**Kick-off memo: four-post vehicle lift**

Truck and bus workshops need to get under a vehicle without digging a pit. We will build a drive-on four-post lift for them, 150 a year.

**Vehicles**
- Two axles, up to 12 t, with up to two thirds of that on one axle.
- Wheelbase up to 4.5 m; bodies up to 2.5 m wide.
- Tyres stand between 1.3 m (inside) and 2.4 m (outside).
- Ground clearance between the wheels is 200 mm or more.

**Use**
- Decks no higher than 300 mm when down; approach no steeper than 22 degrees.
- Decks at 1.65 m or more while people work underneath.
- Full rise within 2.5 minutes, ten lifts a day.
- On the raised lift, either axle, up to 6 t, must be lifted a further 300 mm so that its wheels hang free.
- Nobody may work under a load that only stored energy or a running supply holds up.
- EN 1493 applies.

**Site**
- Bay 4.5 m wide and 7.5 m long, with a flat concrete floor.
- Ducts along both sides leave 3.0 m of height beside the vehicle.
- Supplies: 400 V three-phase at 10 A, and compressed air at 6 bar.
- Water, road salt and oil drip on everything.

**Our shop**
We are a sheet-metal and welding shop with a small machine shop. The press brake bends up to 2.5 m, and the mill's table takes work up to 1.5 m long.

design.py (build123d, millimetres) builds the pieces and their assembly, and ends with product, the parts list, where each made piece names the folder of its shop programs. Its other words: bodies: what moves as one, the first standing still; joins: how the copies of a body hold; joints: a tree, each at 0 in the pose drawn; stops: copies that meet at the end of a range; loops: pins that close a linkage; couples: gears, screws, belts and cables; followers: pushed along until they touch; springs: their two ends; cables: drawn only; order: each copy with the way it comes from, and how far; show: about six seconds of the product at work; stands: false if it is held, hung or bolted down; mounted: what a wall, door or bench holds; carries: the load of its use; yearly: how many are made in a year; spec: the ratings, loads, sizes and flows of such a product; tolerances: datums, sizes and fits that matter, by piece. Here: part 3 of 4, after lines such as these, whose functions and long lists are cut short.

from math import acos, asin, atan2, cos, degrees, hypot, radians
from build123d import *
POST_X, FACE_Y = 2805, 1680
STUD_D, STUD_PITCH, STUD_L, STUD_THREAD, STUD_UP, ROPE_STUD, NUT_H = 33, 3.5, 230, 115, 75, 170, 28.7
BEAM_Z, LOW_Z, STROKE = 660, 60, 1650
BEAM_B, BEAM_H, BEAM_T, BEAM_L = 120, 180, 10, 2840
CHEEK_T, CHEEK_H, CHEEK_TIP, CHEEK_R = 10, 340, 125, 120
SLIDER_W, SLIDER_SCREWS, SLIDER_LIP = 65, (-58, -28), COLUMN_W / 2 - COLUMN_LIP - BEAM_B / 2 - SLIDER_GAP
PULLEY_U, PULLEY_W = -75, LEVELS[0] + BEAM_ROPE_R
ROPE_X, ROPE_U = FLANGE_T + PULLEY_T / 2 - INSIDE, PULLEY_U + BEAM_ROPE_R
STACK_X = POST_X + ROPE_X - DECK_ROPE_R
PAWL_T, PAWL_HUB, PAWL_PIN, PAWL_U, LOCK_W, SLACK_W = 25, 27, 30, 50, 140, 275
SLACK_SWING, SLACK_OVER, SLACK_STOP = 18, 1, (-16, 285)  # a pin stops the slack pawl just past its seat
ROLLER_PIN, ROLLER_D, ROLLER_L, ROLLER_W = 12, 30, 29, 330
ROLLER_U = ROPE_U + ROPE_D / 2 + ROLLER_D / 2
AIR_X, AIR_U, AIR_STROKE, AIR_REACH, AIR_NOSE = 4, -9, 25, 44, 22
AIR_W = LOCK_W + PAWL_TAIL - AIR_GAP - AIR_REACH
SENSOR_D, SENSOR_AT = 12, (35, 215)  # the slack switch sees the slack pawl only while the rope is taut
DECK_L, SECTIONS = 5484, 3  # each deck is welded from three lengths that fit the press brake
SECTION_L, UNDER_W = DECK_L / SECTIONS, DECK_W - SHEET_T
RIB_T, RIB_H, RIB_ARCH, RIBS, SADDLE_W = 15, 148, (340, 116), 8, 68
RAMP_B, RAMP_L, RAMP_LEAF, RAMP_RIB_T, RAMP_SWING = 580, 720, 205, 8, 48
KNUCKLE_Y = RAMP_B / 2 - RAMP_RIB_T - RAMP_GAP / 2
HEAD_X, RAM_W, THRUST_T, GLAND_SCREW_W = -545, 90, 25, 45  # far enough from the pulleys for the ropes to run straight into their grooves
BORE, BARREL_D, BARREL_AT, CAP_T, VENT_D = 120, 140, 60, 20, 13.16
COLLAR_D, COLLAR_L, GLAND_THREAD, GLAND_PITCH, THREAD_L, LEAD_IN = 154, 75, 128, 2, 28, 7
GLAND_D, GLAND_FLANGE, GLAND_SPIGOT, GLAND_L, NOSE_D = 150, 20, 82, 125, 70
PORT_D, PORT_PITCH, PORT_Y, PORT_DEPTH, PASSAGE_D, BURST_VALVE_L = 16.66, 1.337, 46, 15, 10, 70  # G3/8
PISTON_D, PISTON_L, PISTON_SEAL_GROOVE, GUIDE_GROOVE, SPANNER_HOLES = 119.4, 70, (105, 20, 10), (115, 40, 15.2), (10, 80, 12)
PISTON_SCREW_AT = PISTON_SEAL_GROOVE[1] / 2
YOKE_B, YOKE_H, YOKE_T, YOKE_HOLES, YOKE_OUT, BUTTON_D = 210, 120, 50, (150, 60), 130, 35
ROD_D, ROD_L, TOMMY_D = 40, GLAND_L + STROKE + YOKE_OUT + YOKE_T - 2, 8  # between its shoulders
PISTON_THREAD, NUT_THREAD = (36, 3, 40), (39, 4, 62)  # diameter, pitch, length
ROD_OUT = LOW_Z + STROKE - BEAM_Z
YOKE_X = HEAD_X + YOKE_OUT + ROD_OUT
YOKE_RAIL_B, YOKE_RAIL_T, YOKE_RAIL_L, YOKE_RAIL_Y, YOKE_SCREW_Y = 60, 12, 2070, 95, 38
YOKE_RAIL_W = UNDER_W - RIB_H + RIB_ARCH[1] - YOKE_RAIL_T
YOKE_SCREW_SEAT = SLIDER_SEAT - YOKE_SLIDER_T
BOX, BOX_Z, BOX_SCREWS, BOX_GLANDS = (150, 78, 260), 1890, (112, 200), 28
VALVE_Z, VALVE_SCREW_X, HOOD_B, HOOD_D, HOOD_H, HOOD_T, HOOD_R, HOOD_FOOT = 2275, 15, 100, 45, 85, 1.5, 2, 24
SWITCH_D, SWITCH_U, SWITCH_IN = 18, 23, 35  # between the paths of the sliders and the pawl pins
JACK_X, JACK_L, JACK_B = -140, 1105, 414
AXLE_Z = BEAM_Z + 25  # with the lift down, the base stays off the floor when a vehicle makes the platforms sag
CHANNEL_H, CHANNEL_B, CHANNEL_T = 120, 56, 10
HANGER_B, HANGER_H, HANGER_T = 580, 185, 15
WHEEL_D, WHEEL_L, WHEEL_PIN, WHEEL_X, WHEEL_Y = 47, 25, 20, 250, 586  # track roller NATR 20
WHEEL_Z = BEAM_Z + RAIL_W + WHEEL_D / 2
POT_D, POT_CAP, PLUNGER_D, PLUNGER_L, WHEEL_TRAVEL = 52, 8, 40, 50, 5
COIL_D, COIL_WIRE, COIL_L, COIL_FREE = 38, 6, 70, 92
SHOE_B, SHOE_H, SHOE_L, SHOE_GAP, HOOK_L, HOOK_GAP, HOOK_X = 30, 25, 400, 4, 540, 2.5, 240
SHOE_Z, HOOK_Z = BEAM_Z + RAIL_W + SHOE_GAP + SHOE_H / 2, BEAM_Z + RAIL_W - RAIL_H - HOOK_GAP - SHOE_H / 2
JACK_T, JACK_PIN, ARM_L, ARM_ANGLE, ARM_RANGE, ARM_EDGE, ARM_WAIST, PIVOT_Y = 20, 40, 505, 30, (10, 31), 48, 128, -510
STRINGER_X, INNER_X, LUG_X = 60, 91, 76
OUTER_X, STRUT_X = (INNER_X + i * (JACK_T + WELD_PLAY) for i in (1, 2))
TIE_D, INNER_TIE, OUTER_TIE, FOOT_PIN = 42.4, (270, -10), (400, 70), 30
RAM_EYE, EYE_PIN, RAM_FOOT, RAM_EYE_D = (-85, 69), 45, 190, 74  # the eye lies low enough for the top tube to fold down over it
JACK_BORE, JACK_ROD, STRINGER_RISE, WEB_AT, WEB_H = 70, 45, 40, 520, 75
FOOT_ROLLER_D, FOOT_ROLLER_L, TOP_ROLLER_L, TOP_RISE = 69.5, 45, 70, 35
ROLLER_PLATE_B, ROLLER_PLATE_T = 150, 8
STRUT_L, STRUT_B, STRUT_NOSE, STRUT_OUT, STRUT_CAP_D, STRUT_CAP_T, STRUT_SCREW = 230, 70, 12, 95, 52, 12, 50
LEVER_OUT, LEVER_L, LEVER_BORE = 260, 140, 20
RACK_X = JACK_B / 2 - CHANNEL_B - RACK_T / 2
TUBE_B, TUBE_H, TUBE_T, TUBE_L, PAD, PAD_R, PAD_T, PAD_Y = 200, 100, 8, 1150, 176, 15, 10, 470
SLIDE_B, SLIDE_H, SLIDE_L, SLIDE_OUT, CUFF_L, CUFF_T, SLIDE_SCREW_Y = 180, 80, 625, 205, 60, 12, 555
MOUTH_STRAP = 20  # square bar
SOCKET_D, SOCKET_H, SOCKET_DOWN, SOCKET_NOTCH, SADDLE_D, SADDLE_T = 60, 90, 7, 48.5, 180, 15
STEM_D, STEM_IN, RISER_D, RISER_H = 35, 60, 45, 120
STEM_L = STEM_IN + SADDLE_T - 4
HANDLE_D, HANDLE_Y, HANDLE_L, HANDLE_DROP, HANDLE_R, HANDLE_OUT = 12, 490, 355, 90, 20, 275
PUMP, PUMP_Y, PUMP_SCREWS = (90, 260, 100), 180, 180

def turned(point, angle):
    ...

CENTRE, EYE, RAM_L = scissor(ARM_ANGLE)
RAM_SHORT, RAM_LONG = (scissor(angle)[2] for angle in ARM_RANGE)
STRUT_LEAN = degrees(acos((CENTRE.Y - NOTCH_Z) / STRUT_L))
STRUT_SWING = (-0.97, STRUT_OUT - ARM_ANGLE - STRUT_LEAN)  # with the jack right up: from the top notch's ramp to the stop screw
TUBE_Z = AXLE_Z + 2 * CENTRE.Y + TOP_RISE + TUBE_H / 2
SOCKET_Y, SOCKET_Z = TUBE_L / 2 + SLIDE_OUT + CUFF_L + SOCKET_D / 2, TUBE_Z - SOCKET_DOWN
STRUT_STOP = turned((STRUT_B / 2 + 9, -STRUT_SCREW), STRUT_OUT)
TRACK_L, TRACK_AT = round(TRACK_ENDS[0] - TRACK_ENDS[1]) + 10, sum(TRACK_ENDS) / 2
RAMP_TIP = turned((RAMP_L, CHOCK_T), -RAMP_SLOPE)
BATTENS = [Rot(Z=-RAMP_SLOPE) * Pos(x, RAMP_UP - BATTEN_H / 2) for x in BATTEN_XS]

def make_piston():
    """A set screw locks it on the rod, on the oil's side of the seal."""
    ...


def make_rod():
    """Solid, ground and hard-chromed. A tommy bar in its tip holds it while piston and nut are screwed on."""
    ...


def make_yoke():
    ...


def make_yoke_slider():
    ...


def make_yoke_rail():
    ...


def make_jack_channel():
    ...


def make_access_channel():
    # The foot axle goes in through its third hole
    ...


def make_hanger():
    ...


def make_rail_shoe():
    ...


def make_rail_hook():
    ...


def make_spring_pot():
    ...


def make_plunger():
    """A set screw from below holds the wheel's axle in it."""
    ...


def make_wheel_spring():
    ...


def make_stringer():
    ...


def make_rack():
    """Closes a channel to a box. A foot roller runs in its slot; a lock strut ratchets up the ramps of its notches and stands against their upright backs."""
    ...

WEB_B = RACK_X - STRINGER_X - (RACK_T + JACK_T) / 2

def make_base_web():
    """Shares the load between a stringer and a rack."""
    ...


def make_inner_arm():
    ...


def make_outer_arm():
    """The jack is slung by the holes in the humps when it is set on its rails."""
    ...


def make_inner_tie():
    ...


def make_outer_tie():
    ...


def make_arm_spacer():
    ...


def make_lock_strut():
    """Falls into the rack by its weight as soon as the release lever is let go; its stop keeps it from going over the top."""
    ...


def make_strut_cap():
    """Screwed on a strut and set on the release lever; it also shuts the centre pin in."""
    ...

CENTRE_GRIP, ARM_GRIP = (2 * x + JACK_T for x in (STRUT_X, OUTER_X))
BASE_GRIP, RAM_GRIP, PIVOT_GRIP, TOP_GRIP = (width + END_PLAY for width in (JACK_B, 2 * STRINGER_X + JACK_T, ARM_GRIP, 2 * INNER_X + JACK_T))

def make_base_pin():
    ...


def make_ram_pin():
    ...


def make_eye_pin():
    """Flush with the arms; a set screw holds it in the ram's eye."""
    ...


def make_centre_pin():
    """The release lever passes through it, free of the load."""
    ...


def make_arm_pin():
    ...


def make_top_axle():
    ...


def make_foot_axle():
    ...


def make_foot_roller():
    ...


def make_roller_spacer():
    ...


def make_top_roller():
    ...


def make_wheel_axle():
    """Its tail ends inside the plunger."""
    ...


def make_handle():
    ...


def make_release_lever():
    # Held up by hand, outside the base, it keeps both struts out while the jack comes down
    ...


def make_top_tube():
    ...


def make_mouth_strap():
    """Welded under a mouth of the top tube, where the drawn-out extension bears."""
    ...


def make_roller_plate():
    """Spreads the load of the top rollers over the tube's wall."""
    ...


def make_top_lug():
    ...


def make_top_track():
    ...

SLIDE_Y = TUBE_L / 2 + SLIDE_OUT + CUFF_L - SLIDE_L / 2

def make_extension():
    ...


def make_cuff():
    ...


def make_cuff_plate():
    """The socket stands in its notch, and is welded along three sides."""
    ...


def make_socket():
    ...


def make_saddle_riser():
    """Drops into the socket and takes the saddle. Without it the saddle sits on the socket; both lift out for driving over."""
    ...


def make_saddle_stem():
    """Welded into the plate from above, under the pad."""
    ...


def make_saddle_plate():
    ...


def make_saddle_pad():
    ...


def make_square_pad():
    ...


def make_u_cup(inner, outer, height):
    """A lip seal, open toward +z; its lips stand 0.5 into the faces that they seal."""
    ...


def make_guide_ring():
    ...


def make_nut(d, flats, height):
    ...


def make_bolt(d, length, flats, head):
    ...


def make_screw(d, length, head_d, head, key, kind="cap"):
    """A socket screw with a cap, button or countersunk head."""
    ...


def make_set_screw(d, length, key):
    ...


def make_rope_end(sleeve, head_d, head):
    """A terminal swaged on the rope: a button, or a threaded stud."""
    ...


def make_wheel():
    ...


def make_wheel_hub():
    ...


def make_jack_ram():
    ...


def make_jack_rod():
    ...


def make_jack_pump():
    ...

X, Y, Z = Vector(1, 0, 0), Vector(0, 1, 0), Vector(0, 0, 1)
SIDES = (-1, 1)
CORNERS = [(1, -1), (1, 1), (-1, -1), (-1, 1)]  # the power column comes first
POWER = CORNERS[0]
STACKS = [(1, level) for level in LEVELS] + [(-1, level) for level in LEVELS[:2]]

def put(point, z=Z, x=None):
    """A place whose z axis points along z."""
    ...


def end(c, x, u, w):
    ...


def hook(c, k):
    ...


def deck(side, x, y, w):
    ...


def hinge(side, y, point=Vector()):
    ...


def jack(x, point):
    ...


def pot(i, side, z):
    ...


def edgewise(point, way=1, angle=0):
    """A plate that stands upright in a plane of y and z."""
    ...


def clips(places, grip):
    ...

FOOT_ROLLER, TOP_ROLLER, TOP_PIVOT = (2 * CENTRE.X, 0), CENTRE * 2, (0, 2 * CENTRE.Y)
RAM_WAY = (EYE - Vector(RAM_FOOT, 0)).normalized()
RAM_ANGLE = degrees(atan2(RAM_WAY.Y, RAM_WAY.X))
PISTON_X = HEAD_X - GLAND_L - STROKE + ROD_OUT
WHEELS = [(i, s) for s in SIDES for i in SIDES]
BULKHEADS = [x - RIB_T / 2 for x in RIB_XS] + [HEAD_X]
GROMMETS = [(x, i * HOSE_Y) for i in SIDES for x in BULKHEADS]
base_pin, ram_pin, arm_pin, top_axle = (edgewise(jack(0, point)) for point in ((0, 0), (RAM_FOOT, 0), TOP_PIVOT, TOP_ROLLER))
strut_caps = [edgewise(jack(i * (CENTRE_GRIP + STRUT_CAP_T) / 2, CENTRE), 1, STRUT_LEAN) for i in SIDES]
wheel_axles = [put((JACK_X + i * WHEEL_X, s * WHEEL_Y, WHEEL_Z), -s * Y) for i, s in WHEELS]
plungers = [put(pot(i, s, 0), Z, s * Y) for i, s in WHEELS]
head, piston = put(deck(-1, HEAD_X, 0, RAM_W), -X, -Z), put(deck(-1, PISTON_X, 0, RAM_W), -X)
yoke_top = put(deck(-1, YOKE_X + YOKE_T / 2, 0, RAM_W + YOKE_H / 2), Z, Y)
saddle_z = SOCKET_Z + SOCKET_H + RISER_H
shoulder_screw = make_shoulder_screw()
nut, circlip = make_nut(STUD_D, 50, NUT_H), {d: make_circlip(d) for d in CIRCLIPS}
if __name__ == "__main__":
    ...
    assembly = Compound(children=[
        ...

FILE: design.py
        piston * make_piston(),  # Piston-1
        piston * Pos(Z=sum(PISTON_SEAL_GROOVE[1:])) * Rot(X=180) * make_u_cup(PISTON_SEAL_GROOVE[0], BORE, 9),  # Piston seal-1
        piston * make_guide_ring(),  # Guide ring-1

        piston * Location((0, 0, PISTON_SCREW_AT), (90, 0, 0)) * Pos(Z=PISTON_THREAD[0] / 2 + 25) * make_set_screw(10, 25, 5),  # Piston screw, thread lock-1
        put(deck(-1, PISTON_X, 0, RAM_W), X) * make_rod(),  # Rod-1
        edgewise(deck(-1, YOKE_X + YOKE_T / 2, 0, RAM_W)) * make_yoke(),  # Yoke-1
        yoke_top * make_yoke_slider(),  # Yoke slider-1
        *[yoke_top * Pos(i * YOKE_SCREW_Y, 0, -YOKE_SCREW_SEAT) * shoulder_screw for i in SIDES],  # Yoke slider screw
        *[edgewise(deck(-1, HEAD_X + THRUST_T + YOKE_RAIL_L / 2, i * YOKE_RAIL_Y, YOKE_RAIL_W + YOKE_RAIL_T / 2)) * make_yoke_rail() for i in SIDES],  # Yoke rail
        put(deck(-1, YOKE_X + YOKE_T, 0, RAM_W), X) * make_nut(NUT_THREAD[0], 60, 39),  # Rod nut-1
        put(deck(-1, YOKE_X + YOKE_T / 2, 0, RAM_W - ROD_D / 2 - 25), -Z) * make_set_screw(10, 25, 5),  # Yoke screw, thread lock-1
        *[put(deck(-1, YOKE_X, 0, RAM_W), -X) * at * make_rope_end(70, 54, 20) for at in GridLocations(*YOKE_HOLES, 2, 2)],  # Rope button
        *[put(deck(-1, YOKE_X + YOKE_T / 2, i * ((YOKE_HOLES[0] + BUTTON_D) / 2 + 12), RAM_W + j * YOKE_HOLES[1] / 2), i * Y) * make_set_screw(10, 12, 5) for i in SIDES for j in SIDES],  # Button screw, thread lock

        put((JACK_X - JACK_B / 2, 0, AXLE_Z), Y, Z) * make_access_channel(),  # Access channel-1
        put((JACK_X + JACK_B / 2, 0, AXLE_Z), Y, -Z) * make_jack_channel(),  # Jack channel-1
        *[put((JACK_X, s * (JACK_L + HANGER_T) / 2, AXLE_Z), -Y) * make_hanger() for s in SIDES],  # Hanger
        *[edgewise((JACK_X + i * STRINGER_X, 0, AXLE_Z)) * make_stringer() for i in SIDES],  # Stringer
        *[edgewise((JACK_X + i * RACK_X, 0, AXLE_Z)) * make_rack() for i in SIDES],  # Rack
        *[put(jack(i * (STRINGER_X + (JACK_T + WEB_B) / 2), (WEB_AT, (WEB_H - CHANNEL_H) / 2)), Y) * make_base_web() for i in SIDES],  # Base web
        Pos(JACK_X + HANDLE_OUT, HANDLE_Y, AXLE_Z + (CHANNEL_H + HANDLE_D) / 2) * make_handle(),  # Handle-1
        *[put((JACK_X, s * ((JACK_L + SHOE_B) / 2 + HANGER_T), SHOE_Z), X) * make_rail_shoe() for s in SIDES],  # Rail shoe
        *[put((JACK_X, s * ((JACK_L + SHOE_B) / 2 + HANGER_T), HOOK_Z), X) * make_rail_hook() for s in SIDES],  # Rail hook
        *[put((JACK_X + i * HOOK_X, s * JACK_L / 2, HOOK_Z), -s * Y) * make_bolt(12, 40, 18, 7.5) for i, s in WHEELS],  # Hook bolt, thread lock
        *[place * Pos(Z=-PLUNGER_L / 2) * make_spring_pot() for place in plungers],  # Spring pot
        *[place * make_plunger() for place in plungers],  # Plunger
        *[place * Pos(Z=PLUNGER_L / 2) * make_wheel_spring() for place in plungers],  # Wheel spring
        *[place * Rot(X=180) * Pos(Z=WHEEL_PIN / 2 + 12) * make_set_screw(10, 12, 5) for place in plungers],  # Plunger screw, thread lock
        *[place * make_wheel_axle() for place in wheel_axles],  # Wheel axle
        *[place * Pos(Z=0.5 - WHEEL_L / 2) * make_wheel() for place in wheel_axles],  # Wheel
        *[place * Pos(Z=-WHEEL_L / 2) * make_wheel_hub() for place in wheel_axles],  # Wheel hub
        *[place * circlip[WHEEL_PIN] for place in clips(wheel_axles, WHEEL_L)],  # Wheel clip
        Pos(JACK_X - STRINGER_X + (JACK_T + PUMP[0]) / 2, PUMP_Y, AXLE_Z) * make_jack_pump(),  # Jack pump-1
        *[put((JACK_X - STRINGER_X - JACK_T / 2, PUMP_Y + i * PUMP_SCREWS / 2, AXLE_Z), -X) * make_bolt(8, 35, 13, 5.3) for i in SIDES],  # Pump screw, thread lock
        *[edgewise(jack(i * INNER_X, CENTRE), 1, ARM_ANGLE) * make_inner_arm() for i in SIDES],  # Inner arm
        *[edgewise(jack(i * OUTER_X, CENTRE), 1, -ARM_ANGLE) * make_outer_arm() for i in SIDES],  # Outer arm
        edgewise(jack(JACK_T / 2 - INNER_X, CENTRE + turned(INNER_TIE, ARM_ANGLE))) * make_inner_tie(),  # Inner tie-1
        edgewise(jack(JACK_T / 2 - OUTER_X, CENTRE + turned(OUTER_TIE, -ARM_ANGLE))) * make_outer_tie(),  # Outer tie-1
        *[place * make_arm_spacer() for place in clips([base_pin], 2 * STRINGER_X + JACK_T + 1)],  # Arm spacer
        edgewise(jack(0, FOOT_ROLLER)) * make_foot_axle(),  # Foot axle-1
        *[edgewise(jack(i * OUTER_X, FOOT_ROLLER), 1, -ARM_ANGLE) * Rot(X=90) * Pos(Z=FOOT_PIN / 2 + 25) * make_set_screw(10, 25, 5) for i in SIDES],  # Set screw, thread lock
        *[put(jack(i * (OUTER_X + JACK_T / 2 + 0.5), FOOT_ROLLER), i * X) * make_foot_roller() for i in SIDES],  # Foot roller
        *[put(jack(i * (ARM_GRIP / 2 + FOOT_ROLLER_L + 1), FOOT_ROLLER), i * X) * make_roller_spacer() for i in SIDES],  # Roller spacer
        *[put(jack(i * (JACK_T / 2 + 0.5), TOP_ROLLER), i * X) * make_top_roller() for i in SIDES],  # Top roller
        *[edgewise(jack(i * STRUT_X, CENTRE), 1, STRUT_LEAN) * make_lock_strut() for i in SIDES],  # Lock strut
        *[place * make_strut_cap() for place in strut_caps],  # Strut cap
        *[place * Pos(0, -STRUT_SCREW, i * STRUT_CAP_T / 2) * Rot(Y=90 - 90 * i) * make_screw(8, 25, 13, 8, 6) for i, place in zip(SIDES, strut_caps)],  # Strut screw, thread lock
        *[place * Rot(X=-90) * Pos(Z=HANDLE_D / 2 + 16) * make_set_screw(6, 16, 3) for place in strut_caps],  # Lever screw, thread lock
        Pos(jack(-LEVER_OUT, CENTRE)) * Rot(X=STRUT_LEAN) * Rot(Z=180) * make_release_lever(),  # Release lever-1
        *[put(jack(i * ARM_GRIP / 2, CENTRE + turned(STRUT_STOP, -ARM_ANGLE)), i * X) * make_screw(12, 16, 18, 12, 10) for i in SIDES],  # Strut stop, thread lock
        edgewise(jack(0, (RAM_FOOT, 0)), 1, RAM_ANGLE) * make_jack_ram(),  # Jack ram-1
        edgewise(jack(0, EYE), 1, RAM_ANGLE) * make_jack_rod(),  # Jack rod-1
        base_pin * make_base_pin(),  # Base pin-1
        ram_pin * make_ram_pin(),  # Ram pin-1
        edgewise(jack(0, EYE)) * make_eye_pin(),  # Eye pin-1
        edgewise(jack(0, EYE), 1, RAM_ANGLE) * Rot(Y=90) * Pos(Z=EYE_PIN / 2 + 12) * make_set_screw(10, 12, 5),  # Eye screw, thread lock-1
        edgewise(jack((1 - CENTRE_GRIP) / 2, CENTRE)) * make_centre_pin(),  # Centre pin-1
        arm_pin * make_arm_pin(),  # Arm pin-1
        top_axle * make_top_axle(),  # Top axle-1
        *[place * circlip[JACK_PIN] for place in clips([base_pin], BASE_GRIP) + clips([ram_pin], RAM_GRIP) + clips([arm_pin], PIVOT_GRIP) + clips([top_axle], TOP_GRIP)],  # Jack clip
        put((JACK_X, 0, TUBE_Z), -Y) * make_top_tube(),  # Top tube-1
        *[edgewise((JACK_X, s * (TUBE_L - MOUTH_STRAP) / 2, TUBE_Z - (TUBE_H + MOUTH_STRAP) / 2)) * make_mouth_strap() for s in SIDES],  # Mouth strap
        *[edgewise(jack(i * LUG_X, TOP_PIVOT)) * make_top_lug() for i in SIDES],  # Top lug
        put(jack(0, (TRACK_AT, TOP_ROLLER.Y + TOP_RISE - ROLLER_PLATE_T / 2)), Z, Y) * make_roller_plate(),  # Roller plate-1
        edgewise(jack(0, (TRACK_AT, TOP_ROLLER.Y))) * make_top_track(),  # Top track-1
        *[Pos(JACK_X, s * PAD_Y, TUBE_Z + TUBE_H / 2) * make_square_pad() for s in SIDES],  # Square pad
        *[put((JACK_X - TUBE_B / 2, s * SLIDE_SCREW_Y, TUBE_Z), -X) * make_screw(8, 16, 13, 8, 6) for s in SIDES],  # Extension stop, thread lock
        *[put((JACK_X, s * SLIDE_Y, TUBE_Z), s * Y, -X) * make_extension() for s in SIDES],  # Extension
        *[put((JACK_X, s * (SLIDE_Y + (SLIDE_L - CUFF_L) / 2), TUBE_Z), Y) * make_cuff() for s in SIDES],  # Cuff
        *[put((JACK_X, s * (SLIDE_Y + (SLIDE_L + CUFF_T) / 2), TUBE_Z), -Y) * make_cuff_plate() for s in SIDES],  # Cuff plate
        *[Pos(JACK_X, s * SOCKET_Y, SOCKET_Z) * make_socket() for s in SIDES],  # Socket
        *[Pos(JACK_X, s * SOCKET_Y, SOCKET_Z + SOCKET_H) * make_saddle_riser() for s in SIDES],  # Saddle riser
        *[Pos(JACK_X, s * SOCKET_Y, saddle_z - STEM_IN + STEM_L / 2) * make_saddle_stem() for s in SIDES],  # Saddle stem
        *[Pos(JACK_X, s * SOCKET_Y, saddle_z) * make_saddle_plate() for s in SIDES],  # Saddle plate
        *[Pos(JACK_X, s * SOCKET_Y, saddle_z + SADDLE_T + PAD_T / 2) * make_saddle_pad() for s in SIDES],  # Saddle pad
    ])


# ---------------------------------------------------------------- the product

def made(material, finish, *names, **more):
    return {name: {"folder": name.lower().replace(" ", "_"), "material": material, "finish": finish, **more} for name in names}


def bought(what, *names, **more):
    return {name: {"bought": what, **more} for name in names}


def fasteners(what, *names):
    return bought(what, *names, finish=FLAKE)


def thread(male, d, pitch, start, stop):
    return {"male": male, "d": d, "pitch": pitch, "from": [0, 0, start], "to": [0, 0, stop]}


def tapped(d, pitch, mouths, depth):
    return [{"male": False, "d": d, "pitch": pitch, "from": mouth, "to": Vector(mouth) + depth} for mouth in mouths]


def circlips(d, *names):
    return bought(f"circlip DIN 471 for a {d} mm shaft", *names, material="spring steel", finish="blackened spring steel")


def n(name, *numbers):
    return [f"{name}-{i}" for i in numbers]


def nth(name, k, count):
    """The copies of the k-th corner, platform or pin, which has count of them."""
    return n(name, *range((k - 1) * count + 1, k * count + 1))


def step(copies, way=None, travel=100, **more):
    return {"put": copies, **({"from": way, "travel": travel} if way else {}), **more}


def fitted(pin_name, clip_name, k, way, length, first=0):
    """A pin slides in, and a circlip goes on each end."""
    return [step(n(pin_name, k), way, length + 20), step(n(clip_name, first + 2 * k - 1), -way, 20), step(n(clip_name, first + 2 * k), way, 30)]


def welds(copy, *others):
    return [[copy, other, "weld"] for other in others]


def joint(name, kind, on, at, axis, span=None, **more):
    return {"name": name, "type": kind, "on": on, "moves": name, "at": at, "axis": axis, **({"range": span} if span else {}), **more}


def stop(name, at, *between):
    return {"joint": name, "at": at, "between": between}


S235, S355, C45, ALLOY = "mild steel S235", "structural steel S355", "steel C45", "alloy steel 42CrMo4"
GREY, LIGHT, PALE, ZINC, FLAKE, BLACK = "#96989a paint", "#c8c9ca paint", "#e4e5e6 paint", "zinc steel", "zinc flake steel", "blackened steel"
POWER_PACK = "hydraulic power pack 400 V 3 kW, 8.6 l/min, relief at 21 MPa, with 20 l tank, check, throttle and 24 V lowering valves"
CONTROL_BOX = "wired control box 400 V IP54 with main switch, breakers, contactor, overload relay, 24 V supply, timer, relays, buzzer and push buttons"
AIR_CYLINDER = "round air cylinder 20 x 25, spring return, 188 N at 6 bar"
JACK_RAM = f"single-acting hydraulic ram {JACK_BORE}/{JACK_ROD} x {RAM_LONG - RAM_SHORT:.0f}, cross-tube ends, hose-burst valve in its port, 700 bar"

pieces = {
    **made(S235, GREY, "Pack bracket", "Valve hood", "Cover", "Bridge", "Air bracket"),
    **made(S355, GREY, "Power column", "Column", "Foot tie", "Cross beam", "Beam web", "Nut plate", "Cheek", "Splice", "Tyre stop"),
    **made(S355, GREY, "Jack channel", "Access channel", "Inner tie", "Outer tie", "Hanger", "Stringer", "Rack", "Base web", "Inner arm", "Outer arm", "Lock strut", "Handle"),
    **made(S355, GREY, "Rail shoe", "Rail hook", "Spring pot", "Strut cap"),
    **made(S355, LIGHT, "Base plate", "Top plate", "Deck", "Girder", "Joist", "Rail", "Rib", "End plate", "Cradle", "Thrust plate", "Barrel strap", "Knuckle", "Yoke rail"),
    **made(S355, PALE, "Ladder", "Ramp", "Ramp chock", "Ramp skirt", "Ramp rib", "Ramp batten", "Top tube", "Roller plate", "Top lug", "Top track", "Extension", "Cuff", "Cuff plate"),
    **made(S355, ZINC, "Keeper", "Yoke", "Saddle plate", "Saddle stem", "Release lever"),
    **made(S355, GREY, "Ladder stud", threads=[thread(True, STUD_D, STUD_PITCH, 0, -STUD_THREAD)]),
    **made(S235, ZINC, "Beam sleeve", "Front sleeve", "Rear sleeve", "Pawl sleeve", "Arm spacer", "Roller spacer"),
    **made(C45, ZINC, "Beam pulley", "Deck pulley", "Roller pin", "Hinge pin", "Ramp roller pin", "Plunger", "Wheel axle"),
    **made(ALLOY, ZINC, "Beam shaft", "Deck shaft", "Pawl pin", "Guide pin", "Base pin", "Ram pin", "Eye pin", "Foot axle", "Centre pin", "Arm pin", "Top axle", "Saddle riser"),
    **made(C45, BLACK, "Lock pawl", "Slack pawl", "Foot roller", "Top roller"),
    **made("acetal (POM)", "#d8d8d4 plastic", "Slider", "Yoke slider"),
    **made("acetal (POM)", "black plastic", "Rope roller", "Ramp roller"),
    **made("spring steel", ZINC, "Slack spring", "Wheel spring"),
    **made(S355, "black paint", "Barrel", "Barrel cap", "Socket"),
    **made(S355, "black paint", "Collar", threads=[thread(False, GLAND_THREAD, GLAND_PITCH, 0, THREAD_L - 2)]),

    **made("cast iron", BLACK, "Gland", threads=[thread(True, GLAND_THREAD, GLAND_PITCH, GLAND_FLANGE + 4, GLAND_FLANGE + THREAD_L)]),
    **made("cast iron", "cast iron", "Piston", threads=[thread(False, *PISTON_THREAD[:2], 0, PISTON_THREAD[2] + 5)]),
    **made(ALLOY, "chrome", "Rod", threads=[thread(True, *PISTON_THREAD[:2], -PISTON_THREAD[2], 0), thread(True, *NUT_THREAD[:2], ROD_L + NUT_THREAD[2], ROD_L)]),
    **made("rubber NBR", "#38393a rubber", "Square pad", "Saddle pad"),
    **made(S355, PALE, "Mouth strap"),
    **bought("hexagon nut M33, class 8", "Ladder nut", "Rope nut", material="steel", finish=FLAKE, threads=[thread(False, STUD_D, STUD_PITCH, 0, NUT_H)]),
    **fasteners("ISO4017 M8x25", "Pack bolt"), **fasteners("ISO7040 M8", "Pack nut"), **fasteners("ISO4017 M10x30", "Strap bolt, thread lock"),
    **fasteners("ISO4017 M12x160", "Rope guard, thread lock"), **fasteners("ISO4017 M16x30", "Stop bolt, thread lock"),
    **fasteners("ISO7380 M5x8", "Hood screw, thread lock", "Clip screw, thread lock", "Earth screw"), **fasteners("ISO7380 M5x16", "Valve screw"),
    **fasteners("ISO7380 M6x12", "Cover screw, thread lock"), **fasteners("ISO7380 M6x20", "Box screw"),

    **fasteners("ISO4762 M8x16", "Extension stop, thread lock"), **fasteners("ISO4017 M8x35", "Pump screw, thread lock"),
    **fasteners("ISO4762 M10x20", "Keeper screw, thread lock"), **fasteners("ISO7089 M10", "Keeper washer"), **fasteners("ISO4762 M12x16", "Strut stop, thread lock"),
    **fasteners("ISO4762 M12x45", "Gland screw, thread lock"), **fasteners("ISO4026 M10x12", "Button screw, thread lock", "Eye screw, thread lock", "Plunger screw, thread lock"),
    **fasteners("ISO4026 M10x25", "Set screw, thread lock", "Yoke screw, thread lock", "Piston screw, thread lock"),
    **fasteners("ISO4017 M12x40", "Hook bolt, thread lock"), **fasteners("ISO4762 M8x25", "Strut screw, thread lock"), **fasteners("ISO4026 M6x16", "Lever screw, thread lock"),
    **bought("O-ring 110 x 5, NBR 90 Shore A", "Gland O-ring", material="rubber NBR", finish="black rubber"),
    **bought("sealed track roller NATR 20, 20 x 47 x 25", "Wheel", "Wheel hub", material="bearing steel", finish="steel"),
    **bought("ISO 7379 shoulder screw 8 x 20, M6, thread lock", "Slider screw", "Yoke slider screw", material="steel", finish=FLAKE, threads=[thread(True, 6, 1, 0, -11)]),
    **bought("countersunk socket screw M16 x 45, 10.9, thread lock", "Deck screw", material="steel", finish=FLAKE, threads=[thread(True, 16, 2, -9, -45)]),
    **bought("nylon-insert lock nut M39, class 10", "Rod nut", material="steel", finish=FLAKE, threads=[thread(False, *NUT_THREAD[:2], 0, 39)]),
    **bought("hose-burst valve G3/8 in a swivel elbow, shuts at 35 l/min, 350 bar", "Burst valve", material="steel", finish=ZINC, threads=[thread(True, PORT_D, PORT_PITCH, 0, -12)]),
    **circlips(12, "Roller clip", "Ramp clip"), **circlips(16, "Guide clip"), **circlips(20, "Hinge clip", "Wheel clip"),
    **circlips(30, "Pawl clip"), **circlips(40, "Jack clip"),
    **bought("spring anchor M5 with an eye, thread lock", "Spring anchor", material="steel", finish=ZINC, threads=[thread(True, 5, 0.8, 0, -8)]),
    **bought("flanged bronze bush 75 x 85 x 34.5, PTFE plugged", "Bush", material="bronze", finish="bronze"),
    **bought("swaged stud M33 of a 19 mm wire rope", "Rope stud", material="steel", finish=ZINC, threads=[thread(True, STUD_D, STUD_PITCH, 10, ROPE_STUD)]),
    **bought("swaged button of a 19 mm wire rope", "Rope button", material="steel", finish=ZINC),
    **bought("polyurethane U-cup 40 x 50 x 7, 400 bar", "Rod seal", material="TPU", finish="blue rubber"),
    **bought("rod wiper 40 x 48 x 5, polyurethane", "Wiper", material="TPU", finish="blue rubber"),
    **bought("polyurethane U-cup 105 x 120 x 9, 400 bar", "Piston seal", material="TPU", finish="blue rubber"),
    **bought("split piston guide ring 115 x 120 x 15", "Guide ring", material="acetal (POM)", finish="black plastic"),
    **bought(AIR_CYLINDER, "Air cylinder", material="aluminium", finish="aluminium", grams=148, threads=[thread(True, AIR_NOSE, 1.5, 0, 20)]),
    **bought(AIR_CYLINDER, "Air rod", material="stainless steel", finish="chrome", grams=55),
    **bought("mounting nut M22 x 1.5, thread lock", "Air nut", material="steel", finish=ZINC, threads=[thread(False, AIR_NOSE, 1.5, 0, 8)]),
    **bought("pneumatic solenoid valve 3/2, G1/8, 24 V, closed at rest", "Air valve", material="aluminium", finish="aluminium", grams=200,
             threads=tapped(5, 0.8, [(i * VALVE_SCREW_X, 0, 0) for i in SIDES], -13 * Y)),
    **bought("inductive proximity switch M18 x 1, 12 mm, 24 V, three-wire, normally closed", "Limit switch", material="brass", finish="nickel", grams=70,
             threads=[thread(True, SWITCH_D, 1, 0, -SWITCH_IN)]),
    **bought("inductive proximity switch M12 x 1, 4 mm, 24 V, three-wire, normally open", "Slack switch", material="brass", finish="nickel", grams=30,
             threads=[thread(True, SENSOR_D, 1, 0, -CHEEK_T)]),
    **bought("rubber-lined steel hose clip for a 25 mm bundle, M5 hole 20 off its middle", "Hose clip", material="steel", finish=ZINC, grams=12),
    **bought("crimp ring terminal M5, bare, 1.5-2.5 mm2", "Earth terminal", material="copper", finish="tin", grams=1),
    **bought("rubber sleeve grommet for a 40 mm hole, 32 bore, 25 long", "Grommet", material="rubber NBR", finish="black rubber"),
    **bought(POWER_PACK, "Pack motor", material="aluminium", finish="#303132 paint", grams=25000),
    **bought(POWER_PACK, "Pack tank", material="steel", finish=PALE, grams=23000),
    **bought(CONTROL_BOX, "Control box", material="ABS V0", finish="#a4a5a6 plastic", grams=3500,
             threads=tapped(6, 1, [(i * BOX_SCREWS[0] / 2, 0, j * BOX_SCREWS[1] / 2) for i in SIDES for j in SIDES], -18 * Y)),
    **bought(CONTROL_BOX, "Controls", material="PA6", finish="#48494a plastic", grams=300),
    **bought(JACK_RAM, "Jack ram", material="steel", finish=GREY, grams=8000),
    **bought(JACK_RAM, "Jack rod", material="steel", finish="chrome", grams=6500, threads=tapped(10, 1.5, [(RAM_EYE_D / 2, 0, 0)], X * (EYE_PIN - RAM_EYE_D) / 2)),
    **bought("air-driven hydraulic pump with check and release valves, relief at 600 bar, 0.7 l, lifted and lowered from an air pendant", "Jack pump", material="aluminium", finish="#58595a paint", grams=6000,
             threads=tapped(8, 1.25, [(-PUMP[0] / 2, i * PUMP_SCREWS / 2, 0) for i in SIDES], 18 * X)),
}

RATED, JACK_RATED = 132400, 66700  # newtons
UNLOAD = 15  # the lift rises this far before the pawls can swing out
TRAVEL = [LOW_Z - BEAM_Z, ROD_OUT]
RELEASED = {f"air {k}": AIR_STROKE for k in (1, 2, 3, 4)}
BEAMS, COLUMNS = {e: (f"Cross beam-{k}", f"Beam web-{k}") for k, e in enumerate((1, -1), 1)}, n("Power column", 1) + n("Column", 1, 2, 3)
bodies, joins, joints, stops, couples, followers, springs, order = {"frame": []}, [], [], [], [], [], [], []

bodies["lift"] = [*BEAMS[1], *BEAMS[-1], *[copy for name, count in {
    "Cheek": 8, "Splice": 8, "Bridge": 4, "Air bracket": 4, "Cover": 4, "Cover screw, thread lock": 8, "Slider": 8, "Slider screw": 16, "Beam shaft": 4, "Deck shaft": 2,
    "Beam sleeve": 4, "Front sleeve": 1, "Rear sleeve": 1, "Keeper": 6, "Keeper washer": 12, "Keeper screw, thread lock": 12, "Pawl pin": 8, "Pawl clip": 16, "Pawl sleeve": 16,
    "Guide pin": 20, "Guide clip": 40, "Air cylinder": 4, "Air nut": 4, "Slack switch": 4, "Nut plate": 8, "Rope guard, thread lock": 4,
    "Deck": 6, "Girder": 4, "Joist": 6, "Rail": 2, "Rib": 2 * RIBS, "Grommet": len(GROMMETS), "End plate": 4, "Knuckle": 8,
    "Deck screw": 8, "Cradle": 3, "Thrust plate": 1, "Yoke rail": 2, "Barrel strap": 1, "Strap bolt, thread lock": 2, "Tyre stop": 2, "Stop bolt, thread lock": 4, "Gland": 1, "Collar": 1,
    "Barrel": 1, "Barrel cap": 1, "Gland O-ring": 1, "Rod seal": 1, "Wiper": 1, "Burst valve": 1, "Gland screw, thread lock": 2}.items() for copy in nth(name, 1, count)]]
bodies["ram"] = ["Rod-1", "Piston-1", "Piston seal-1", "Guide ring-1", "Piston screw, thread lock-1", "Yoke-1", "Yoke slider-1", *nth("Yoke slider screw", 1, 2),
                 "Rod nut-1", "Yoke screw, thread lock-1", *nth("Rope button", 1, 4), *nth("Button screw, thread lock", 1, 4)]
# All four pawls hold the parked lift. The ram stands on oil behind the pack's check valve, not on its seal's friction
# Only lowering needs the air: on the way up the pawls ratchet over the rungs
joints += [joint("lift", "slide", "frame", (0, 0, BEAM_Z + SLIDER_W), Z, TRAVEL, holds_by=["Lock pawl-1", "Ladder-1"]),
           joint("ram", "slide", "lift", deck(-1, HEAD_X, 0, RAM_W), -X, TRAVEL, after=RELEASED, holds_by=["Piston seal-1", "Barrel-1"])]
couples += [{"follows": "lift", "drive": "ram", "ratio": 1, "cable": True}]
stops += [stop("lift", TRAVEL[0], "Cheek-1", "Foot tie-1"), stop("ram", TRAVEL[0], "Piston-1", "Gland-1"), stop("ram", TRAVEL[1], "Piston-1", "Barrel cap-1")]

for k, at in enumerate([end(c, ROPE_X, PULLEY_U, PULLEY_W) for c in CORNERS] + [deck(-1, e * STACK_X, 0, w) for e, w in STACKS], 1):
    wheel = f"Beam pulley-{k}" if k <= 4 else f"Deck pulley-{k - 4}"
    bodies[f"pulley {k}"] = [wheel, f"Bush-{k}"]
    joins += [[f"Bush-{k}", wheel, "press"]]
    joints += [joint(f"pulley {k}", "hinge", "lift", at, X if k <= 4 else Z)]
    order += [{"group": f"pulley {k}", "steps": [step([wheel]), step(n("Bush", k), -CORNERS[k - 1][0] * X if k <= 4 else -Z, 50)]}]

# Columns and beam ends
beam_steps = {}
for k, (e, (beam, web)) in enumerate(BEAMS.items(), 1):
    beam_steps[e] = [step([beam]), step(nth("Nut plate", k, 4) + nth("Splice", k, 4), -e * X, 120), step([web], -e * X)]
    joins += welds(beam, web, *nth("Nut plate", k, 4), *nth("Splice", k, 4))
gear_steps, column_steps = {1: [], -1: []}, {1: [], -1: []}
for k, c in enumerate(CORNERS, 1):
    out, back, cheeks = c[0] * X, c[1] * Y, nth("Cheek", k, 2)
    bodies.update({f"lock {k}": n("Lock pawl", k), f"air {k}": n("Air rod", k), f"rope roller {k}": n("Rope roller", k),
                   f"slack lock {k}": n("Slack pawl", k) + n("Roller pin", k) + nth("Roller clip", k, 2)})
    bodies["lift"] += n("Slack spring", k) + n("Spring anchor", k)
    joints += [joint(f"air {k}", "slide", "lift", end(c, AIR_X, AIR_U, AIR_W), Z, [0, AIR_STROKE], after={"ram": UNLOAD}),
               joint(f"lock {k}", "hinge", "lift", end(c, 0, PAWL_U, LOCK_W), -c[1] * X, [0, 20.5]),
               joint(f"slack lock {k}", "hinge", "lift", end(c, 0, PAWL_U, SLACK_W), c[1] * X, [0, SLACK_SWING + SLACK_OVER], holds_by="load"),  # the taut rope
               joint(f"rope roller {k}", "hinge", f"slack lock {k}", end(c, ROPE_X, ROLLER_U, ROLLER_W), X)]
    followers += [{"joint": f"lock {k}", "between": [f"Lock pawl-{k}", f"Air rod-{k}"], "toward": -1}]
    stops += [stop(f"slack lock {k}", SLACK_SWING + SLACK_OVER, f"Slack pawl-{k}", f"Guide pin-{5 * k}")]
    springs += [{"copy": f"Slack spring-{k}", "from": ["lift", hook(c, 0)], "to": [f"slack lock {k}", hook(c, 1)]}]
    joins += (welds(COLUMNS[k - 1], f"Base plate-{k}", f"Top plate-{k}", f"Foot tie-{k}") + welds(f"Ladder-{k}", f"Ladder stud-{k}")
              + [[*pair, "weld"] for pair in zip(BEAMS[c[0]], cheeks[::-c[0]])] + welds(f"Bridge-{k}", *cheeks) + welds(f"Air bracket-{k}", cheeks[c[0] > 0])
              + [[splice, cheek_copy, "weld"] for splice in nth("Splice", k, 2) for cheek_copy in cheeks])
    order += [{"group": f"column {k}", "steps": [step(n("Base plate", k)), step([COLUMNS[k - 1]], Z), step(n("Foot tie", k), -back), step(n("Top plate", k), Z)]
               + ([step(["Pack bracket-1"], -Y), step(["Control box-1", "Controls-1"], -Y), step(nth("Box screw", 1, 4), Y, 20), step(["Air valve-1"], -Y),
                   step(nth("Valve screw", 1, 2), Y, 20), step(["Valve hood-1"], -Y), step(nth("Hood screw, thread lock", 1, 2), -Y, 20),
                   step(n("Limit switch", 1, 2), -X, 50), step(nth("Hose clip", 1, 3) + ["Earth terminal-1"], -X, 30),
                   step(nth("Clip screw, thread lock", 1, 3) + ["Earth screw-1"], -X, 30)] if c == POWER else [])},
              {"group": f"ladder {k}", "steps": [step(n("Ladder", k)), step(n("Ladder stud", k), Z), step(n("Ladder nut", 2 * k - 1), Z, 120)]},
              {"group": f"rope end {k}", "steps": [step(n("Rope stud", k)), step(n("Rope nut", 2 * k - 1), Z)]},
              {"group": f"slack lock {k}", "steps": [step(n("Slack pawl", k)), step(n("Roller pin", k), out), step(n("Rope roller", k), -out, 50),
                                                     step(n("Roller clip", 2 * k - 1), -out, 20), step(n("Roller clip", 2 * k), out, 30)]}]
    beam_steps[c[0]] += [step([cheeks[c[0] > 0]], back), step(n("Air bracket", k), -out), step([cheeks[c[0] < 0]], back), step(n("Bridge", k), Z),
                         step(n("Spring anchor", k), back, 20)]
    gear_steps[c[0]] += [step([f"@pulley {k}"], -Z, 300), step(n("Beam sleeve", k), -Z, 200), step(n("Beam shaft", k), -X, 150), step(n("Keeper", k), Z, 50),
                         step(nth("Keeper washer", k, 2), -X, 30), step(nth("Keeper screw, thread lock", k, 2), -X, 30), step(n("Air cylinder", k) + n("Air rod", k), -Z, 200),
                         step(n("Air nut", k), Z, 50), step(n("Slack switch", k), -out, 15),
                         step(n("Lock pawl", k), back, 250), step(nth("Pawl sleeve", 2 * k - 1, 2), back, 150), *fitted("Pawl pin", "Pawl clip", 2 * k - 1, X, BEAM_B),
                         step([f"@slack lock {k}"], back, 150), step(nth("Pawl sleeve", 2 * k, 2), back, 150), *fitted("Pawl pin", "Pawl clip", 2 * k, X, BEAM_B),
                         step(n("Slack spring", k), Z, 50), *[each for j in (2, 1, 0) for each in fitted("Guide pin", "Guide clip", 5 * k - j, X, BEAM_B)]]
    column_steps[c[0]] += [step([f"@ladder {k}"], back), *fitted("Guide pin", "Guide clip", 5 * k - 4, X, BEAM_B), *fitted("Guide pin", "Guide clip", 5 * k - 3, X, BEAM_B),
                           step([f"@column {k}"], path=[Z * (STUD_UP + 5), back * 300]), step(n("Ladder nut", 2 * k), Z),
                           *[each for j, i in enumerate(SIDES, 2 * k - 1) for each in (step(n("Slider", j), path=[back * -15, X * i * 60]), step(nth("Slider screw", j, 2), i * X, 50))],
                           step([f"@rope end {k}"], path=[Z * -100, back * -200]), step(n("Rope nut", 2 * k), Z),
                           step(n("Cover", k), Z, 200), step(nth("Cover screw, thread lock", k, 2), Z, 30)]
joins += welds("Power column-1", "Pack bracket-1")
order += [{"group": "front beam", "steps": beam_steps[1] + gear_steps[1]}, {"group": "rear portal", "steps": beam_steps[-1] + gear_steps[-1] + column_steps[-1]}]

# Each circlip snaps into the groove of its pin
for clip_name, held in (("Pawl clip", nth("Pawl pin", 1, 8)), ("Guide clip", nth("Guide pin", 1, 20)), ("Roller clip", nth("Roller pin", 1, 4)),
                        ("Hinge clip", nth("Hinge pin", 1, 2)), ("Ramp clip", nth("Ramp roller pin", 1, 4)),
                        ("Wheel clip", nth("Wheel axle", 1, 4)), ("Jack clip", ["Base pin-1", "Ram pin-1", "Arm pin-1", "Top axle-1"])):
    joins += [[clip, copy, "snap"] for k, copy in enumerate(held, 1) for clip in nth(clip_name, k, 2)]

# Lift cylinder
joins += welds("Barrel-1", "Collar-1", "Barrel cap-1")
# Seals and the guide ring are stretched or folded into their grooves
joins += [["Gland O-ring-1", "Gland-1", "snap"], ["Rod seal-1", "Gland-1", "snap"], ["Piston seal-1", "Piston-1", "snap"], ["Guide ring-1", "Piston-1", "snap"]]
order += [{"group": "piston rod", "steps": [step(["Piston-1"]), step(["Piston seal-1"], X), step(["Guide ring-1"], -X), step(["Rod-1"], X),
                                            step(["Piston screw, thread lock-1"], Z, 50)]},
          {"group": "yoke", "steps": [step(["Yoke-1"]), step(["Yoke slider-1"], Z), step(nth("Yoke slider screw", 1, 2), Z, 50)]},
          {"group": "gland", "steps": [step(["Gland-1"]), step(["Rod seal-1"], -X), step(["Wiper-1"], X), step(["Gland O-ring-1"], -X)]},
          {"group": "cylinder", "steps": [step(["Barrel-1"]), step(["Collar-1"], X), step(["Barrel cap-1"], -X), step(["@piston rod"], X, 900), step(["@gland"], X, 1500)]}]

# Platforms, ramps and tyre stops
for k, s in enumerate(SIDES, 1):
    sheets, girders, ribs, plates = nth("Deck", k, SECTIONS), nth("Girder", k, 2), nth("Rib", k, RIBS), nth("End plate", k, 2)
    joists, bulkheads = nth("Joist", k, 3), ribs + (["Thrust plate-1"] if s < 0 else [])
    for joist in joists:
        joins += welds(joist, *sheets, *bulkheads, *plates)
    joins += [[copy, sheets[round(x / SECTION_L) + 1], "weld"] for copy, x in zip(bulkheads, BULKHEADS)]
    for girder_copy in girders:
        joins += welds(girder_copy, *sheets, *ribs, *plates, *(["Thrust plate-1", *nth("Cradle", 1, 3)] if s < 0 else []))
    joins += welds(f"Rail-{k}", *sheets) + welds(sheets[1], sheets[0], sheets[2])
    joins += [[plate, knuckle_copy, "weld"] for j, plate in enumerate(plates, 2 * k - 1) for knuckle_copy in nth("Knuckle", j, 2)]
    steps = [step(girders[:1]), step(ribs, Y), step(plates[:1], -X, 300), step(plates[1:], X, 300), step(girders[1:], Y),
             step(nth("Knuckle", 2 * k - 1, 2), -X), step(nth("Knuckle", 2 * k, 2), X)]
    steps += [step(["Thrust plate-1"], -Z, 250), step(nth("Yoke rail", 1, 2), -Z, 200), step(nth("Cradle", 1, 3), -Z, 150)] if s < 0 else []
    steps += [step(joists, Z)] + [step([sheet], Z, 200) for sheet in sheets] + [step(n("Rail", k), -s * Y)]
    if s < 0:
        joins += [[f"Grommet-{j}", bulkheads[BULKHEADS.index(x)], "press"] for j, (x, _) in enumerate(GROMMETS, 1)]
        joins += [[rail, copy, "weld"] for rail in nth("Yoke rail", 1, 2) for copy, x in zip(bulkheads, BULKHEADS) if 0 <= x - HEAD_X < YOKE_RAIL_L]
        steps += [step(nth("Grommet", 1, len(GROMMETS)), -X, 40),
                  step(["@cylinder"], path=[X * -1750, Z * 7.5, X * -2200]), step(nth("Gland screw, thread lock", 1, 2), X, 50), step(["Burst valve-1"], X, 40),
                  step(["Barrel strap-1"], -Z), step(nth("Strap bolt, thread lock", 1, 2), X, 40), step(["@yoke"], X, 120),
                  step(["Rod nut-1"], X, 70), step(["Yoke screw, thread lock-1"], -Z, 50), step(nth("Rope button", 1, 4), -X, 75),
                  step(n("Button screw, thread lock", 1, 2), -Y, 30), step(n("Button screw, thread lock", 3, 4), Y, 30)]
        for j, (e, stack, sleeve) in enumerate(((1, (5, 6, 7, 8), "Front sleeve-1"), (-1, (9, 10), "Rear sleeve-1")), 1):
            steps += [step([f"@pulley {i}"], e * X, 500) for i in stack]
            steps += [step([sleeve], e * X, 400), step(n("Deck shaft", j), -Z, 220), step(n("Keeper", 4 + j), e * X, 50), step(nth("Keeper washer", 4 + j, 2), -Z, 30),
                      step(nth("Keeper screw, thread lock", 4 + j, 2), -Z, 30), step(nth("Rope guard, thread lock", j, 2), -Z, 170)]
    ramp_ribs, battens = nth("Ramp skirt", k, 2) + nth("Ramp rib", k, 2), nth("Ramp batten", k, len(BATTENS))
    order += [{"group": f"platform {k}", "steps": steps},
              {"group": f"ramp {k}", "steps": [step(n("Ramp", k)), step(n("Ramp chock", k), -Z), step(ramp_ribs[2:], -Z), step(battens, Y, RAMP_B), step(ramp_ribs[:2], -Z),
                                               step(nth("Ramp roller", k, 2), -Z), step(n("Ramp roller pin", 2 * k - 1), -Y, 200), step(n("Ramp roller pin", 2 * k), Y, 200),
                                               step(n("Ramp clip", 4 * k - 3, 4 * k - 1), -Y, 20), step(n("Ramp clip", 4 * k - 2, 4 * k), Y, 20)]}]
    joins += welds(f"Ramp-{k}", *ramp_ribs, *battens) + welds(f"Ramp chock-{k}", f"Ramp-{k}", *ramp_ribs)
    joins += [[batten, copy, "weld"] for batten in battens for copy in ramp_ribs]
    bodies[f"ramp {k}"] = n("Ramp", k) + n("Ramp chock", k) + ramp_ribs + battens + nth("Ramp roller pin", k, 2) + nth("Ramp clip", k, 4)
    bodies["lift"] += n("Hinge pin", k) + nth("Hinge clip", k, 2)
    joints += [joint(f"ramp {k}", "hinge", "lift", hinge(s, 0), -Y, [0, RAMP_SWING], holds_by="posed")]
    stops += [stop(f"ramp {k}", 0, f"Ramp chock-{k}", plates[0]), stop(f"ramp {k}", RAMP_SWING, ramp_ribs[2], "Cross beam-2")]
    for j, i in enumerate(SIDES, 2 * k - 1):
        bodies[f"ramp roller {j}"] = n("Ramp roller", j)
        joints += [joint(f"ramp roller {j}", "hinge", f"ramp {k}", hinge(s, i * KNUCKLE_Y, RAMP_TIP), Y)]
joins += welds("Thrust plate-1", "Cradle-3")

# Rolling jack
JACK_RUN = [i * (POST_X - BEAM_B / 2 - HANGER_B / 2) - JACK_X for i in SIDES]
JACK_STROKE = [RAM_SHORT - RAM_L, RAM_LONG - RAM_L]
ARM_UP, STRUT_UP, RAM_UP = Z.rotate(Axis.X, -ARM_ANGLE), Z.rotate(Axis.X, STRUT_LEAN), Vector(0, RAM_WAY.X, RAM_WAY.Y)
STRUTS_OUT = {"struts": STRUT_SWING[1]}
base_frame = ["Access channel-1", "Jack channel-1", *n("Stringer", 1, 2)]

bodies.update({
    "jack": base_frame + ["Handle-1", "Jack pump-1", "Base pin-1", "Ram pin-1", *[copy for name, count in {
        "Rack": 2, "Base web": 2, "Hanger": 2, "Pump screw, thread lock": 2, "Arm spacer": 2, "Rail shoe": 2, "Rail hook": 2, "Hook bolt, thread lock": 4,
        "Spring pot": 4, "Wheel spring": 4, "Jack clip": 4}.items() for copy in nth(name, 1, count)]],
    "inner arms": [*n("Inner arm", 1, 2), "Inner tie-1", "Top axle-1", *n("Jack clip", 7, 8)],
    "outer arms": [*n("Outer arm", 1, 2), "Outer tie-1", "Foot axle-1", *n("Roller spacer", 1, 2), *n("Set screw, thread lock", 1, 2), "Arm pin-1", "Centre pin-1",
                   *n("Strut stop, thread lock", 1, 2), *n("Jack clip", 5, 6)],
    "struts": ["Release lever-1", *[copy for name in ("Lock strut", "Strut cap", "Strut screw, thread lock", "Lever screw, thread lock") for copy in n(name, 1, 2)]],
    "jack top": ["Top tube-1", "Roller plate-1", "Top track-1", *n("Top lug", 1, 2), *n("Mouth strap", 1, 2), *n("Square pad", 1, 2), *n("Extension stop, thread lock", 1, 2)],
    "jack barrel": ["Jack ram-1"], "jack ram": ["Jack rod-1", "Eye pin-1", "Eye screw, thread lock-1"]})
# Only lowering needs the struts held out: on the way up they ratchet along the racks
joints += [joint("jack", "slide", "lift", (JACK_X, 0, WHEEL_Z), X, JACK_RUN),
           joint("inner arms", "hinge", "jack", jack(0, (0, 0)), X), joint("outer arms", "hinge", "inner arms", jack(0, CENTRE), X),
           joint("jack top", "hinge", "outer arms", jack(0, TOP_PIVOT), X), joint("jack barrel", "hinge", "jack", jack(0, (RAM_FOOT, 0)), X),
           joint("jack ram", "slide", "jack barrel", jack(0, EYE), RAM_UP, JACK_STROKE, after=STRUTS_OUT, holds_by=["Jack ram-1", "Jack rod-1"]),
           joint("struts", "hinge", "outer arms", jack(0, CENTRE), X, STRUT_SWING, after={"jack ram": JACK_STROKE[1]}, holds_by="hand")]
stops += [stop("jack", JACK_RUN[0], "Hanger-1", "Beam web-2"), stop("jack", JACK_RUN[1], "Hanger-1", "Beam web-1"),
          stop("struts", STRUT_SWING[0], "Lock strut-1", "Rack-1"), stop("struts", STRUT_SWING[1], "Lock strut-1", "Strut stop, thread lock-1")]
loops = [{"between": ["jack ram", "outer arms"], "at": jack(0, EYE), "axis": X},
         {"between": ["jack", "outer arms"], "type": "slot", "at": jack(0, FOOT_ROLLER), "axis": X, "along": Y},
         {"between": ["jack top", "inner arms"], "type": "slot", "at": jack(0, TOP_ROLLER), "axis": X, "along": Y}]

joins += (welds("Inner tie-1", *n("Inner arm", 1, 2)) + welds("Outer tie-1", *n("Outer arm", 1, 2))
          + welds("Handle-1", "Jack channel-1", "Rack-2", "Stringer-2") + welds("Roller plate-1", "Top track-1")
          + welds("Top tube-1", "Roller plate-1", *n("Top lug", 1, 2), *n("Mouth strap", 1, 2)))
wheel_steps = []
for k, (i, s) in enumerate(WHEELS, 1):
    side = (k + 1) // 2
    bodies.update({f"wheel {k}": n("Wheel", k),
                   f"plunger {k}": [f"{name}-{k}" for name in ("Plunger", "Plunger screw, thread lock", "Wheel axle", "Wheel hub")] + nth("Wheel clip", k, 2)})
    joints += [joint(f"plunger {k}", "slide", "jack", pot(i, s, 0), Z, [0, WHEEL_TRAVEL], holds_by="load"),
               joint(f"wheel {k}", "hinge", f"plunger {k}", (JACK_X + i * WHEEL_X, s * WHEEL_Y, WHEEL_Z), Y)]
    stops += [stop(f"plunger {k}", at, f"Wheel axle-{k}", f"Hanger-{side}") for at in (0, WHEEL_TRAVEL)]
    springs += [{"copy": f"Wheel spring-{k}", "from": [f"plunger {k}", pot(i, s, PLUNGER_L / 2)], "to": ["jack", pot(i, s, PLUNGER_L / 2 + COIL_L)]}]
    couples += [{"follows": f"wheel {k}", "drive": "jack", "between": [f"Wheel-{k}", f"Rail-{side}"], "friction": True}]
    order += [{"group": f"wheel {k}", "steps": [step(n("Wheel axle", k)), step(n("Wheel clip", 2 * k), s * Y, 40), step(n("Wheel", k) + n("Wheel hub", k), s * Y, 30),
                                                step(n("Wheel clip", 2 * k - 1), s * Y, 20)]}]
    wheel_steps += [step(n("Wheel spring", k), -Z, 180), step(n("Plunger", k), -Z), step([f"@wheel {k}"], s * Y), step(n("Plunger screw, thread lock", k), -Z, 40)]
for k, s in enumerate(SIDES, 1):
    bodies.update({f"foot roller {k}": n("Foot roller", k), f"top roller {k}": n("Top roller", k), f"riser {k}": n("Saddle riser", k),
                   f"extension {k}": [f"{name}-{k}" for name in ("Extension", "Cuff", "Cuff plate", "Socket")],
                   f"saddle {k}": [f"{name}-{k}" for name in ("Saddle stem", "Saddle plate", "Saddle pad")]})
    joints += [joint(f"foot roller {k}", "hinge", "outer arms", jack(s * (ARM_GRIP + FOOT_ROLLER_L) / 2, FOOT_ROLLER), X),
               joint(f"top roller {k}", "hinge", "inner arms", jack(s * TOP_ROLLER_L / 2, TOP_ROLLER), X),
               joint(f"extension {k}", "slide", "jack top", (JACK_X, s * SLIDE_SCREW_Y, TUBE_Z), s * Y, [-SLIDE_OUT, 0]),
               joint(f"riser {k}", "slide", f"extension {k}", (JACK_X, s * SOCKET_Y, SOCKET_Z + SOCKET_H), Z, [0, STEM_IN + 1], comes_out=True),
               joint(f"saddle {k}", "slide", f"riser {k}", (JACK_X, s * SOCKET_Y, SOCKET_Z + SOCKET_H + RISER_H), Z, [0, STEM_IN + 1], comes_out=True)]
    stops += [stop(f"extension {k}", -SLIDE_OUT, f"Cuff-{k}", "Top tube-1"), stop(f"extension {k}", 0, f"Extension-{k}", f"Extension stop, thread lock-{k}"),
              stop(f"riser {k}", 0, f"Saddle riser-{k}", f"Socket-{k}"), stop(f"saddle {k}", 0, f"Saddle plate-{k}", f"Saddle riser-{k}")]
    joins += welds(f"Hanger-{k}", *base_frame, *n("Rack", 1, 2), f"Rail shoe-{k}", *nth("Spring pot", k, 2))
    joins += welds(f"Rack-{k}", base_frame[k - 1], f"Base web-{k}") + welds(f"Stringer-{k}", f"Base web-{k}")
    joins += (welds(f"Cuff plate-{k}", f"Extension-{k}", f"Cuff-{k}", f"Socket-{k}") + welds(f"Saddle plate-{k}", f"Saddle stem-{k}")
              + [[f"Saddle pad-{k}", f"Saddle plate-{k}", "glue"], [f"Square pad-{k}", "Top tube-1", "glue"]])
    order += [{"group": f"extension {k}", "steps": [step(n("Cuff plate", k)), step(n("Extension", k), -s * Y), step(n("Cuff", k), -s * Y, 680), step(n("Socket", k), Z)]},
              {"group": f"saddle {k}", "steps": [step(n("Saddle stem", k)), step(n("Saddle plate", k), Z), step(n("Saddle pad", k), Z)]}]
order += [
    {"group": "jack top", "steps": [step(["Top tube-1"]), step(n("Mouth strap", 1, 2), -Z), step(["Roller plate-1", *n("Top lug", 1, 2)], -Z), step(["Top track-1"], -Z),
                                    step(n("Square pad", 1, 2), Z), step(["@extension 1"], -Y, 380), step(["@extension 2"], Y, 380),
                                    step(n("Extension stop, thread lock", 1, 2), -X, 60)]},
    {"group": "inner arms", "steps": [step(["Inner arm-1"]), step(["Inner tie-1"], X), step(["Inner arm-2"], X)]},
    {"group": "outer arms", "steps": [step(["Outer arm-1"]), step(["Outer tie-1"], X), step(["Outer arm-2"], X)]},
    {"group": "jack", "steps": [
        step(["Hanger-1"]), step(base_frame, Y), step(n("Base web", 1, 2), Z, 150), step(n("Rack", 1, 2), Z, 150), step(["Hanger-2"], Y), step(["Handle-1"], X, 300),
        step(n("Rail shoe", 1, 2) + nth("Spring pot", 1, 4), Z), *wheel_steps,
        step(["Jack pump-1"], Z, 150), step(n("Pump screw, thread lock", 1, 2), path=[X * -38, Z * 100]),
        step(["Jack ram-1", "Jack rod-1"], Z, 300), *fitted("Ram pin", "Jack clip", 1, X, JACK_B, 2),
        *[step(n(name, k), path=[X * -s * way, Z * 200]) for name, way in (("Roller spacer", 80), ("Foot roller", 45)) for k, s in enumerate(SIDES, 1)],
        step(["@outer arms"], Z, 600), step(["Foot axle-1"], -X, 420), step(n("Set screw, thread lock", 1, 2), -ARM_UP, 60),
        step(["@inner arms"], (0, CENTRE.X, CENTRE.Y), 1000), step(n("Arm spacer", 1, 2), Z), step(n("Lock strut", 1, 2), Z, 300),
        *fitted("Base pin", "Jack clip", 1, X, BASE_GRIP), step(["Centre pin-1"], X, 300),
        *[step(n(name, k), s * X, 30) for name in ("Strut stop, thread lock", "Strut cap", "Strut screw, thread lock") for k, s in enumerate(SIDES, 1)],
        step(["Release lever-1"], -X, 340), step(n("Lever screw, thread lock", 1, 2), STRUT_UP, 30),
        step(["Eye pin-1"], X, 260), step(["Eye screw, thread lock-1"], RAM_UP, 30), step(["@jack top"], Z), *fitted("Arm pin", "Jack clip", 1, X, PIVOT_GRIP, 4),
        step(n("Top roller", 1, 2), path=[Z * -25, Y * 300]), *fitted("Top axle", "Jack clip", 1, X, TOP_GRIP, 6),
        step(n("Saddle riser", 1, 2), Z), step(["@saddle 1"], Z), step(["@saddle 2"], Z)]},
    step(["@rear portal"]), step(["@platform 1"], path=[X * 50, Z * 300]), step(["@platform 2"], Z, 300),
    step(["@front beam"], path=[X * 50, Z * -30, X * 300]), step(nth("Deck screw", 1, 8), Z, 50), *column_steps[1],
    step(["Pack motor-1", "Pack tank-1"], -Y), step(n("Pack bolt", 1, 2), path=[Y * -27, X * -80]), step(n("Pack bolt", 3, 4), path=[Y * -27, X * 80]),
    step(n("Pack nut", 1, 3), path=[Y * 12, Z * 60]), step(n("Pack nut", 2, 4), path=[Y * 12, Z * -60]),
